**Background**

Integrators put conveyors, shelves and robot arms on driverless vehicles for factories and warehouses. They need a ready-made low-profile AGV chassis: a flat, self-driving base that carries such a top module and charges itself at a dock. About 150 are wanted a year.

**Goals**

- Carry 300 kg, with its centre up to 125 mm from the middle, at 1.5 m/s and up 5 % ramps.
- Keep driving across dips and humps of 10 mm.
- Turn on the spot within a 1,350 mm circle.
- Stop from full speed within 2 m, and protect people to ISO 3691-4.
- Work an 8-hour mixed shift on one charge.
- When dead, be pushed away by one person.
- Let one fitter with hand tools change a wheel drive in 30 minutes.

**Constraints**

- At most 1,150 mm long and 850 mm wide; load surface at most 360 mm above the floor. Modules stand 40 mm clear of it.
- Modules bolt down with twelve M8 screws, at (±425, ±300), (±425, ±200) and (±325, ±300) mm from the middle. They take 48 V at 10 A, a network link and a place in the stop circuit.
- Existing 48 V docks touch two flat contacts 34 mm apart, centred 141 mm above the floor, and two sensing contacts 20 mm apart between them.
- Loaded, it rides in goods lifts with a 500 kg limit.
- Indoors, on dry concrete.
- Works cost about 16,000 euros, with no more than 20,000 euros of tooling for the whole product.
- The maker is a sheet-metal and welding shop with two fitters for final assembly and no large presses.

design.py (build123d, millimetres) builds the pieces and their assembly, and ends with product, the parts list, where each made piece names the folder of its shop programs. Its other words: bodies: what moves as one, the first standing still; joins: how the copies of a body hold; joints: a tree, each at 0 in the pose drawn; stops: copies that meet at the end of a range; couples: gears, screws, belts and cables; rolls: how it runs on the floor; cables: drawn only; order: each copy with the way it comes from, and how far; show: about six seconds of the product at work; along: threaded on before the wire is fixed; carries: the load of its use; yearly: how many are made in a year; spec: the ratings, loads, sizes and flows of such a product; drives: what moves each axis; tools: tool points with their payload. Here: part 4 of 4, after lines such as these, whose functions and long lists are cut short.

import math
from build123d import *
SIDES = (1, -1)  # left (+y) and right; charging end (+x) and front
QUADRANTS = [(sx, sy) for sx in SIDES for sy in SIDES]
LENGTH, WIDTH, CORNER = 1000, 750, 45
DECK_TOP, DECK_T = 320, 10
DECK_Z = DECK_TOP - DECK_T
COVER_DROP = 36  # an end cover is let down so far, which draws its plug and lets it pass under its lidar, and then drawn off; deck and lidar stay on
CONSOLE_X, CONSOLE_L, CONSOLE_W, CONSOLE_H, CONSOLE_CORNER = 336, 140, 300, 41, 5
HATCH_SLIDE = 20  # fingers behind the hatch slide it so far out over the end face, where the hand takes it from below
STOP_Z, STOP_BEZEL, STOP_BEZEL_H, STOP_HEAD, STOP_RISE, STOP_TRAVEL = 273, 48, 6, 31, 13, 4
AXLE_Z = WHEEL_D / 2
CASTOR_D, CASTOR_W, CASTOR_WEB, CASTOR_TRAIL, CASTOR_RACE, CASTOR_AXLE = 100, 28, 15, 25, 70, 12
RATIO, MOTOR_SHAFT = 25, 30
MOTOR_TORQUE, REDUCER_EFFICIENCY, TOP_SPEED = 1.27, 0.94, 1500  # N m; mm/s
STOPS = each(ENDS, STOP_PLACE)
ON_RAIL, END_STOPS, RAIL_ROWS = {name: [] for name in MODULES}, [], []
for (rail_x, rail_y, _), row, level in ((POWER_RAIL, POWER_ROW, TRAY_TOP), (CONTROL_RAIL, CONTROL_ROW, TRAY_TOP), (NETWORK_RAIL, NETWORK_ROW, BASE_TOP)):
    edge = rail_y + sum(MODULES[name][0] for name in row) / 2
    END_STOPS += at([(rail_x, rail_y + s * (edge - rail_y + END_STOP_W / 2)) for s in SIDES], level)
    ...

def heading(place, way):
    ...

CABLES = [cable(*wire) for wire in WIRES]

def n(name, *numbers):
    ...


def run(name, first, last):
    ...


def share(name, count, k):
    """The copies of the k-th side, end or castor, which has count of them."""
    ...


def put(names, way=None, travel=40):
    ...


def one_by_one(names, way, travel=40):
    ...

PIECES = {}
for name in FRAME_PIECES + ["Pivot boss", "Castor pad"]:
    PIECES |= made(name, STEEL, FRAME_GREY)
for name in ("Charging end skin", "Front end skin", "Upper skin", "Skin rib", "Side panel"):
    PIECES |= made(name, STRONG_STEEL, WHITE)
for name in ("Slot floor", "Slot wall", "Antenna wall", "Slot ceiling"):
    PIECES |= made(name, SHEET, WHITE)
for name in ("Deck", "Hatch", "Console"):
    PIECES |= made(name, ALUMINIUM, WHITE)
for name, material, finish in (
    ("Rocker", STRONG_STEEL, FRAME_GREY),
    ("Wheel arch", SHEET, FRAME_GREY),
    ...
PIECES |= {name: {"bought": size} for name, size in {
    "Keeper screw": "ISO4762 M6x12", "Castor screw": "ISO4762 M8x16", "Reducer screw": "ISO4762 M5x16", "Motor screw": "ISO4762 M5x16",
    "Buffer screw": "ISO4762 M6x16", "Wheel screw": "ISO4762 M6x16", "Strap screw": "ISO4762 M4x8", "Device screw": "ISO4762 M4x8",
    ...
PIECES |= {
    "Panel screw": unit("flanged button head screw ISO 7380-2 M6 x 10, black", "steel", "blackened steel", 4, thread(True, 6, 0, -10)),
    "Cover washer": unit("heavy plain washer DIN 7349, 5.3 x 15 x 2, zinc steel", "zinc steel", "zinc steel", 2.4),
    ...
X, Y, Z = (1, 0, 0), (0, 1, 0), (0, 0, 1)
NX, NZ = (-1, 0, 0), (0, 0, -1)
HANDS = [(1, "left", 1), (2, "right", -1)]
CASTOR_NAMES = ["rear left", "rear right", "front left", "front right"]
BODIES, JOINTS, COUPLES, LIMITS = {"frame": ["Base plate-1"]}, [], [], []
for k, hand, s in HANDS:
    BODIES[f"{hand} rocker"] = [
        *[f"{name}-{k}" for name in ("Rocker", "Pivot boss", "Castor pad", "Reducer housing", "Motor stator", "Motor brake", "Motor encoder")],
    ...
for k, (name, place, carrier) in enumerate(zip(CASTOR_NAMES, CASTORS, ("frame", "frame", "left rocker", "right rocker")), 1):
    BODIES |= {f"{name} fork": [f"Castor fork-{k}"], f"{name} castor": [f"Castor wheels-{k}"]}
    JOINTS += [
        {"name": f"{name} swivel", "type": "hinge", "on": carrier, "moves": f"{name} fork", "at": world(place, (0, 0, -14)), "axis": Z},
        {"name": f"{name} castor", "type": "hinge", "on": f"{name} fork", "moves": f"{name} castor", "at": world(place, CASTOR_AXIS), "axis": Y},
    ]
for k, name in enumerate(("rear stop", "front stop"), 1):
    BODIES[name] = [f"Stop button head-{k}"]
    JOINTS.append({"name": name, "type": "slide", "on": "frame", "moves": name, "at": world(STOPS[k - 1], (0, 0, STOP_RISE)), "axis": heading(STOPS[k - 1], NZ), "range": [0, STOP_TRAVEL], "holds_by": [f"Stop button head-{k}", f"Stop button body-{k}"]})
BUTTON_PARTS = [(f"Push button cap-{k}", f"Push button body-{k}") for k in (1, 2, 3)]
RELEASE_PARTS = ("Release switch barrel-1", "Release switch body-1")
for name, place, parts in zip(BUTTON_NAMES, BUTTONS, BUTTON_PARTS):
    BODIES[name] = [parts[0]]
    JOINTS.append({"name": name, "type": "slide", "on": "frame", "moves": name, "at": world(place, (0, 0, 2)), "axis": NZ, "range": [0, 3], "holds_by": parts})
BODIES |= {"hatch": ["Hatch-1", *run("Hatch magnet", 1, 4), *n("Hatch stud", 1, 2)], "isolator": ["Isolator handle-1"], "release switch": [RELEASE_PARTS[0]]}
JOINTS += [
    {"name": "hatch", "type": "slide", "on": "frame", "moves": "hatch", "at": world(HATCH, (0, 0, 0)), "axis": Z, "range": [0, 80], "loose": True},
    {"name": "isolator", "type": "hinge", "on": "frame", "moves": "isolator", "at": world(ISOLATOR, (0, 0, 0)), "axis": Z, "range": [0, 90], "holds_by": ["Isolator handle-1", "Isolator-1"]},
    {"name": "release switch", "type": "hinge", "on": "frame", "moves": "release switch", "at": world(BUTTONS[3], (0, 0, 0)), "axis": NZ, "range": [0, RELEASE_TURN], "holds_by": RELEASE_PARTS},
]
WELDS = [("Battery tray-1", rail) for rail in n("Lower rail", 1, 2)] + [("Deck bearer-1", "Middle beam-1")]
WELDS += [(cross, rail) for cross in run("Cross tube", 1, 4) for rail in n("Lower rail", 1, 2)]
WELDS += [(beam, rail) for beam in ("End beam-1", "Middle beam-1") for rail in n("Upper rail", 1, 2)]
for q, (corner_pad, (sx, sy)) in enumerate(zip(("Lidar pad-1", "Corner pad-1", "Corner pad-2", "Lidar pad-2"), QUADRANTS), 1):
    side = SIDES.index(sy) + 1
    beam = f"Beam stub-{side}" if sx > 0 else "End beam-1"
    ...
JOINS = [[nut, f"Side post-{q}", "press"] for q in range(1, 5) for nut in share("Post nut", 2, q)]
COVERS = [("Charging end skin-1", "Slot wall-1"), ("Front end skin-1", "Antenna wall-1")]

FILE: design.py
for k, (skin, wall) in enumerate(COVERS, 1):
    WELDS += [(f"Lower rail-{k}", "Base plate-1"), (f"Castor stool-{k}", "Base plate-1"), (f"Payload post-{k}", f"Castor stool-{k}"), (f"Payload post-{k}", f"Upper rail-{k}")]
    WELDS += [(piece, other) for piece in [*share("Pivot lug", 2, k), f"Rocker stop-{k}"] for other in ("Base plate-1", f"Outrigger-{k + 2}")]
    WELDS += [(f"Pivot boss-{k}", f"Rocker-{k}"), (f"Castor pad-{k}", f"Rocker-{k}"), (f"Console tab-{k}", f"Upper rail-{k}")]
    WELDS += [(f"Beam stub-{k}", f"Upper rail-{k}"), (f"Beam stub-{k}", "Isolator bracket-1"), (f"Buffer tab-{k}", f"Upper rail-{k}"), (f"Wheel arch-{k}", "Base plate-1"), (f"Pivot lug-{2 * k}", f"Column-{k + 2}")]
    upper, floor, ceiling, rib = (f"{name}-{k}" for name in ("Upper skin", "Slot floor", "Slot ceiling", "Skin rib"))
    WELDS += [(floor, skin), (floor, wall), (ceiling, wall), (ceiling, upper), (upper, skin), (rib, upper), (f"Plug tab-{k}", wall)]
    JOINS += [[nut, skin, "press"] for nut in share("Clinch nut", 4, k)]
    JOINS += [[bush, f"Pivot boss-{k}", "press"] for bush in share("Pivot bush", 2, k)]
    JOINS += [[dowel, f"Lidar bracket-{k}", "press"] for dowel in share("Dowel", 2, k)]
    JOINS += [[f"Tyre-{k}", f"Wheel centre-{k}", "overmould"], [f"Lidar gasket-{k}", f"Lidar-{k}", "glue"], [f"Battery pad-{k}", "Battery strap-1", "glue"]]
for k, rail in enumerate(("Power rail-1", "Control rail-1", "Network rail-1"), 1):
    JOINS += [[device, rail, "snap"] for device in RAIL_ROWS[k - 1] + share("End stop", 2, k)]
JOINS += [["Bridging plug-1", "Module socket-2", "snap"], ["Console gasket-1", "Console plate-1", "glue"], *[[magnet, "Hatch-1", "glue"] for magnet in run("Hatch magnet", 1, 4)]]
JOINS += [[a, b, "weld"] for a, b in WELDS]

# ---------------------------------------------------------------- Order of assembly
ORDER = [
    put(["Base plate-1"]),
    put(n("Lower rail", 1, 2), Z), put(run("Cross tube", 1, 4), Z), put(run("Outrigger", 1, 4), Z), put(n("Rocker stop", 1, 2), Z), put(run("Pivot lug", 1, 4), Z, 120),
    *[step for q, (_, sy) in enumerate(QUADRANTS, 1) for step in (
        {"group": f"post {q}", "steps": [put([f"Side post-{q}"]), put(share("Post nut", 2, q), (0, -sy, 0))]}, put([f"@post {q}"], Z, 120),
    )],
    put(n("Castor stool", 1, 2), Z, 280), put(["Battery tray-1"], Z, 240), put(n("Wheel arch", 1, 2), Z, 270),
    put(run("Column", 1, 8), Z, 240), put(n("Payload post", 1, 2), Z, 210),
    *[step for k in (1, 2) for step in ({"group": f"rail {k}", "steps": [put([f"Upper rail-{k}"]), put([f"Buffer tab-{k}"], NZ)]}, put([f"@rail {k}"], Z, 60))],
    put(["End beam-1", *n("Beam stub", 1, 2)], Z), put(["Middle beam-1", "Isolator bracket-1"], Z), put(["Deck bearer-1", *n("Console tab", 1, 2)], Z), put(n("Lidar pad", 1, 2) + n("Corner pad", 1, 2), Z),
    *[put([f"Buffer plate-{k}", f"Buffer-{k}"], Z, 300) for k in (1, 2)], put(n("Base screw", 1, 2), NZ),
    {"put": ["Gyroscope-1"], "path": [[100, 0, 0], [0, 0, 280]]}, put(n("Device screw", 1, 2), Z, 150),
]
for k, hand, s in HANDS:
    out, inward, bushes = (0, s, 0), (0, -s, 0), share("Pivot bush", 2, k)
    ORDER += [
        {"group": f"{hand} arm", "steps": [put([f"Rocker-{k}"]), put([f"Pivot boss-{k}"], out, 60), put([f"Castor pad-{k}"], NZ), put(bushes[:1], out), put(bushes[1:], inward)]},
        {"put": [f"@{hand} arm"], "path": [[0, 0, 15], [-600, 0, 0]]}, put(share("Pivot shim", 2, k), Z, 60),
        put([f"Pivot pin-{k}"], out, 170), {"put": [f"Keeper plate-{k}"], "path": [[0, 0, -8], [0, 80 * s, 0]]}, put(share("Keeper screw", 2, k), out, 90),
        {"put": [f"Buffer plate-{k + 2}", f"Buffer-{k + 2}"], "path": [[60, 0, 0], [0, 0, 90]]}, put([f"Buffer screw-{k}"], Z, 60),
        {"group": f"{hand} motor", "steps": [put([f"Motor {part}-{k}" for part in ("stator", "rotor", "brake", "encoder")]), put([f"Key-{k}"], (-s, 0, 0))]},
        {"group": f"{hand} gearmotor", "steps": [
            put([f"Reducer {part}-{k}" for part in ("housing", "output", "input")]), put([f"@{hand} motor"], inward), put(share("Motor screw", 4, k), inward, 170),
        ]},
        put([f"@{hand} gearmotor"], out, 310), put(share("Reducer screw", 8, k), out, 110),
    ]
for k in range(1, 5):
    castor_screws = share("Castor screw", 4, k)
    ORDER += [
        put([f"Castor {part}-{k}" for part in ("plate", "fork", "wheels")], NZ, 120), put(castor_screws[:2], NZ, 120),
        put(castor_screws[2:], NZ, 120) | {"aside": {f"Castor wheels-{k}": [2 * CASTOR_TRAIL, 0, 0]}},  # half a turn of the swivel takes the wheels off these two
    ]
ORDER += [
    *[{"put": [f"Servo drive-{k}"], "path": [[0, 0, 40], [0, -70 * s, 0], [0, 0, 240]]} for k, _, s in HANDS],
    put(n("Brake resistor", 1, 2), Z, 280), put(run("Device screw", 3, 14), Z, 280),
    put(["Network rail-1"], Z, 280), put(run("Rail screw", 7, 9), Z, 280), *one_by_one(RAIL_ROWS[2], Z, 280), put(n("End stop", 5, 6), Z, 280),
    *[{"put": [f"Cable duct-{k}"], "path": [[0, -10 * s, 0], [0, 0, -2], [-840, 0, 0]]} for k, _, s in HANDS],
    *[put(n("Duct screw", k, k + 2), (0, -s, 0), 40) for k, _, s in HANDS],
    put(run("Tray standoff", 1, 6), Z, 280), put(run("Base screw", 3, 8), NZ),
    {"group": "tray", "steps": [
        put(["Electronics tray-1"]), put(["Power rail-1", "Control rail-1"], Z), put(run("Rail screw", 1, 6), Z),
        *one_by_one(RAIL_ROWS[0] + RAIL_ROWS[1], Z, 110), put(run("End stop", 1, 4), Z, 110),
        put(["Computer-1"], Z, 110), put(run("Device screw", 15, 18), Z, 120),
        put(run("Board standoff", 1, 4), Z, 120), put(["Controller board-1"], Z, 110), put(run("Board screw", 1, 4), Z, 110),
    ]},
    put(["@tray"], Z, 220), put(run("Tray screw", 1, 6), Z, 220),
    put(["Isolator-1", "Isolator handle-1"], Z, 80), put(run("Isolator screw", 1, 4), Z), put(["Charge fuse-1"], Z), put(n("Fuse screw", 1, 2), Z),
]
FITTINGS = [
    [
        put(["Contact holder-1"], X), put(n("Charging bar", 1, 2) + n("Probe pin", 1, 2), X), put(["Contact backing-1"], NX, 260),
        put(run("Bar washer", 1, 4) + n("Probe lug", 1, 2), NX, 260), put(run("Bar screw", 1, 4) + n("Probe nut", 1, 2), NX, 260),
        *[put(n(name, 1, 2), NX, 260) for name in ("Contact post", "Power lug", "Lug screw")],
        put(["Charging socket-1"], X), put(run("Socket washer", 1, 4), NX, 260), put(run("Socket screw", 1, 4), NX, 260), put(["Socket cap-1"], X),
    ],
    [put(["Antenna-1"], NX, 60), put(["Antenna nut-1"], X, 260)],
]
for k, ((skin, wall), s) in enumerate(zip(COVERS, SIDES), 1):
    out, inward, corner, back = (s, 0, 0), (-s, 0, 0), heading(STOPS[k - 1], Z), heading(STOPS[k - 1], NZ)
    ORDER += [
        {"group": f"bracket {k}", "steps": [put([f"Lidar bracket-{k}"]), put(share("Dowel", 2, k), Z)]},
        {"group": f"scanner {k}", "steps": [put([f"Lidar-{k}"]), put([f"Lidar gasket-{k}"], NZ, 50), put([f"@bracket {k}"], Z), put(share("Lidar screw", 4, k), Z)]},
        {"put": [f"@scanner {k}"], "path": [[0, 0, -10], [90 * s, 90 * s, 0]]}, {"put": share("Bracket screw", 2, k), "path": [[0, 0, -120], [110 * s, 110 * s, 0]]},
        put([f"Cover receptacle-{k}"], out, 80), put(share("Receptacle screw", 2, k), out),
        {"group": f"cover {k}", "steps": [
            put([skin]), put([f"Slot floor-{k}"], Z, 140), put([wall], Z, 140), put([f"Slot ceiling-{k}"], Z, 90), put([f"Plug tab-{k}"], inward, 220),
            put([f"Upper skin-{k}"], Z), put([f"Skin rib-{k}"], Z), put(share("Clinch nut", 4, k), out, 20),
            put([f"Cover plug-{k}"], Z, 120), put(share("Plug screw", 2, k), Z, 100),
            put(share("Ultrasonic sensor", 4, k), out), put(share("Sensor nut", 4, k), inward, 260),
            put([f"Stop button body-{k}", f"Stop button head-{k}"], corner), put([f"Stop button nut-{k}"], back, 300), put([f"Stop button contacts-{k}"], back, 300),
            *FITTINGS[k - 1],
        ]},
        {"put": [f"@cover {k}"], "path": [[0, 0, -COVER_DROP], [260 * s, 0, 0]]},
        *[put(share(name, 3, k), NZ) for name in ("Lip washer", "Lip screw")], *[put(share(name, 4, k), inward, 30) for name in ("Cover washer", "Cover screw")],
    ]
for k, hand, s in HANDS:
    ORDER += [
        {"group": f"{hand} tyred wheel", "steps": [put([f"Wheel centre-{k}"]), put([f"Tyre-{k}"], (0, s, 0), 60)]},
        put([f"@{hand} tyred wheel"], (0, s, 0), 80), put(share("Wheel screw", 6, k), (0, s, 0)),
    ]
ORDER += [
    put(["Battery-1"], Z, 240),
    {"group": "strap", "steps": [put(["Battery strap-1"]), put(n("Battery pad", 1, 2), NZ, 220)]},
    put(["@strap"], Z, 270), put(run("Strap screw", 1, 4), Z, 280),
    {"group": "console", "steps": [
        put(["Console-1"]), put([*run("Module socket", 1, 3), "Sounder-1", *n("Signal lamp", 1, 2)], Z, 50), *[put(list(parts), Z, 50) for parts in (*BUTTON_PARTS, RELEASE_PARTS)],
        put(run("Panel nut", 1, 7) + run("Signal nut", 1, 3), NZ, 50), put(["Bridging plug-1"], Z),
        {"group": "ledge", "steps": [put(["Console plate-1"]), put(["Console gasket-1"], Z)]}, put(["@ledge"], NZ), put(run("Console screw", 1, 4), NZ, 50),
    ]},
    put(["@console"], Z, 60), put(run("Tab screw", 1, 4), Z), put(["Deck-1"], Z, 60), put(run("Deck screw", 1, 8), Z),
    {"group": "hatch", "steps": [put(["Hatch-1"]), put(run("Hatch magnet", 1, 4) + n("Hatch stud", 1, 2), NZ)]}, {"put": ["@hatch"], "path": [[HATCH_SLIDE, 0, 0], [0, 0, 40]]},
    *[step for k, _, s in HANDS for step in (put([f"Side panel-{k}"], (0, s, 0)), put(share("Panel screw", 4, k), (0, s, 0)))],
]

WHEEL_TORQUE = round(MOTOR_TORQUE * RATIO * REDUCER_EFFICIENCY)
PAYLOAD_KG = 300

product = {
    "name": "Low-profile AGV chassis",
    "yearly": 150,
    "pieces": PIECES,
    "bodies": BODIES,
    "joins": JOINS,
    "joints": JOINTS,
    "stops": LIMITS,
    "couples": COUPLES,
    "drives": [{"joint": f"{hand} wheel", "by": [f"Motor stator-{k}", f"Motor rotor-{k}"], "rated": WHEEL_TORQUE, "peak": 2 * WHEEL_TORQUE, "speed": round(math.degrees(TOP_SPEED / AXLE_Z)), "brake": True} for k, hand, _ in HANDS],
    "tools": [{"on": "Deck-1", "at": [0, 0, DECK_TOP], "payload_kg": PAYLOAD_KG}],
    "rolls": {"along": X, "wheels": [[f"{hand} wheel", f"Tyre-{k}"] for k, hand, _ in HANDS] + [[f"{name} castor", f"Castor wheels-{k}"] for k, name in enumerate(CASTOR_NAMES, 1)]},
    "carries": [{"on": ["Deck-1"], "newtons": round(9.81 * PAYLOAD_KG)}],
    "cables": CABLES,
    "order": ORDER,
    "show": [
        {"move": {"roll": 900}, "seconds": 2},
        {"move": {"roll": 800, **{f"{name} swivel": 180 for name in CASTOR_NAMES}}, "seconds": 1},
        {"move": {"roll": -100}, "seconds": 2},
        {"move": {"roll": 0, **{f"{name} swivel": 360 for name in CASTOR_NAMES}}, "seconds": 1},
        {"move": {"rear stop": STOP_TRAVEL}, "seconds": 0.5},
    ],
    "spec": {"size": [None, WIDTH, DECK_Z + CONSOLE_H], "grams": 120000, "volts": 48, "watts": 950, "run_hours": 8},
}
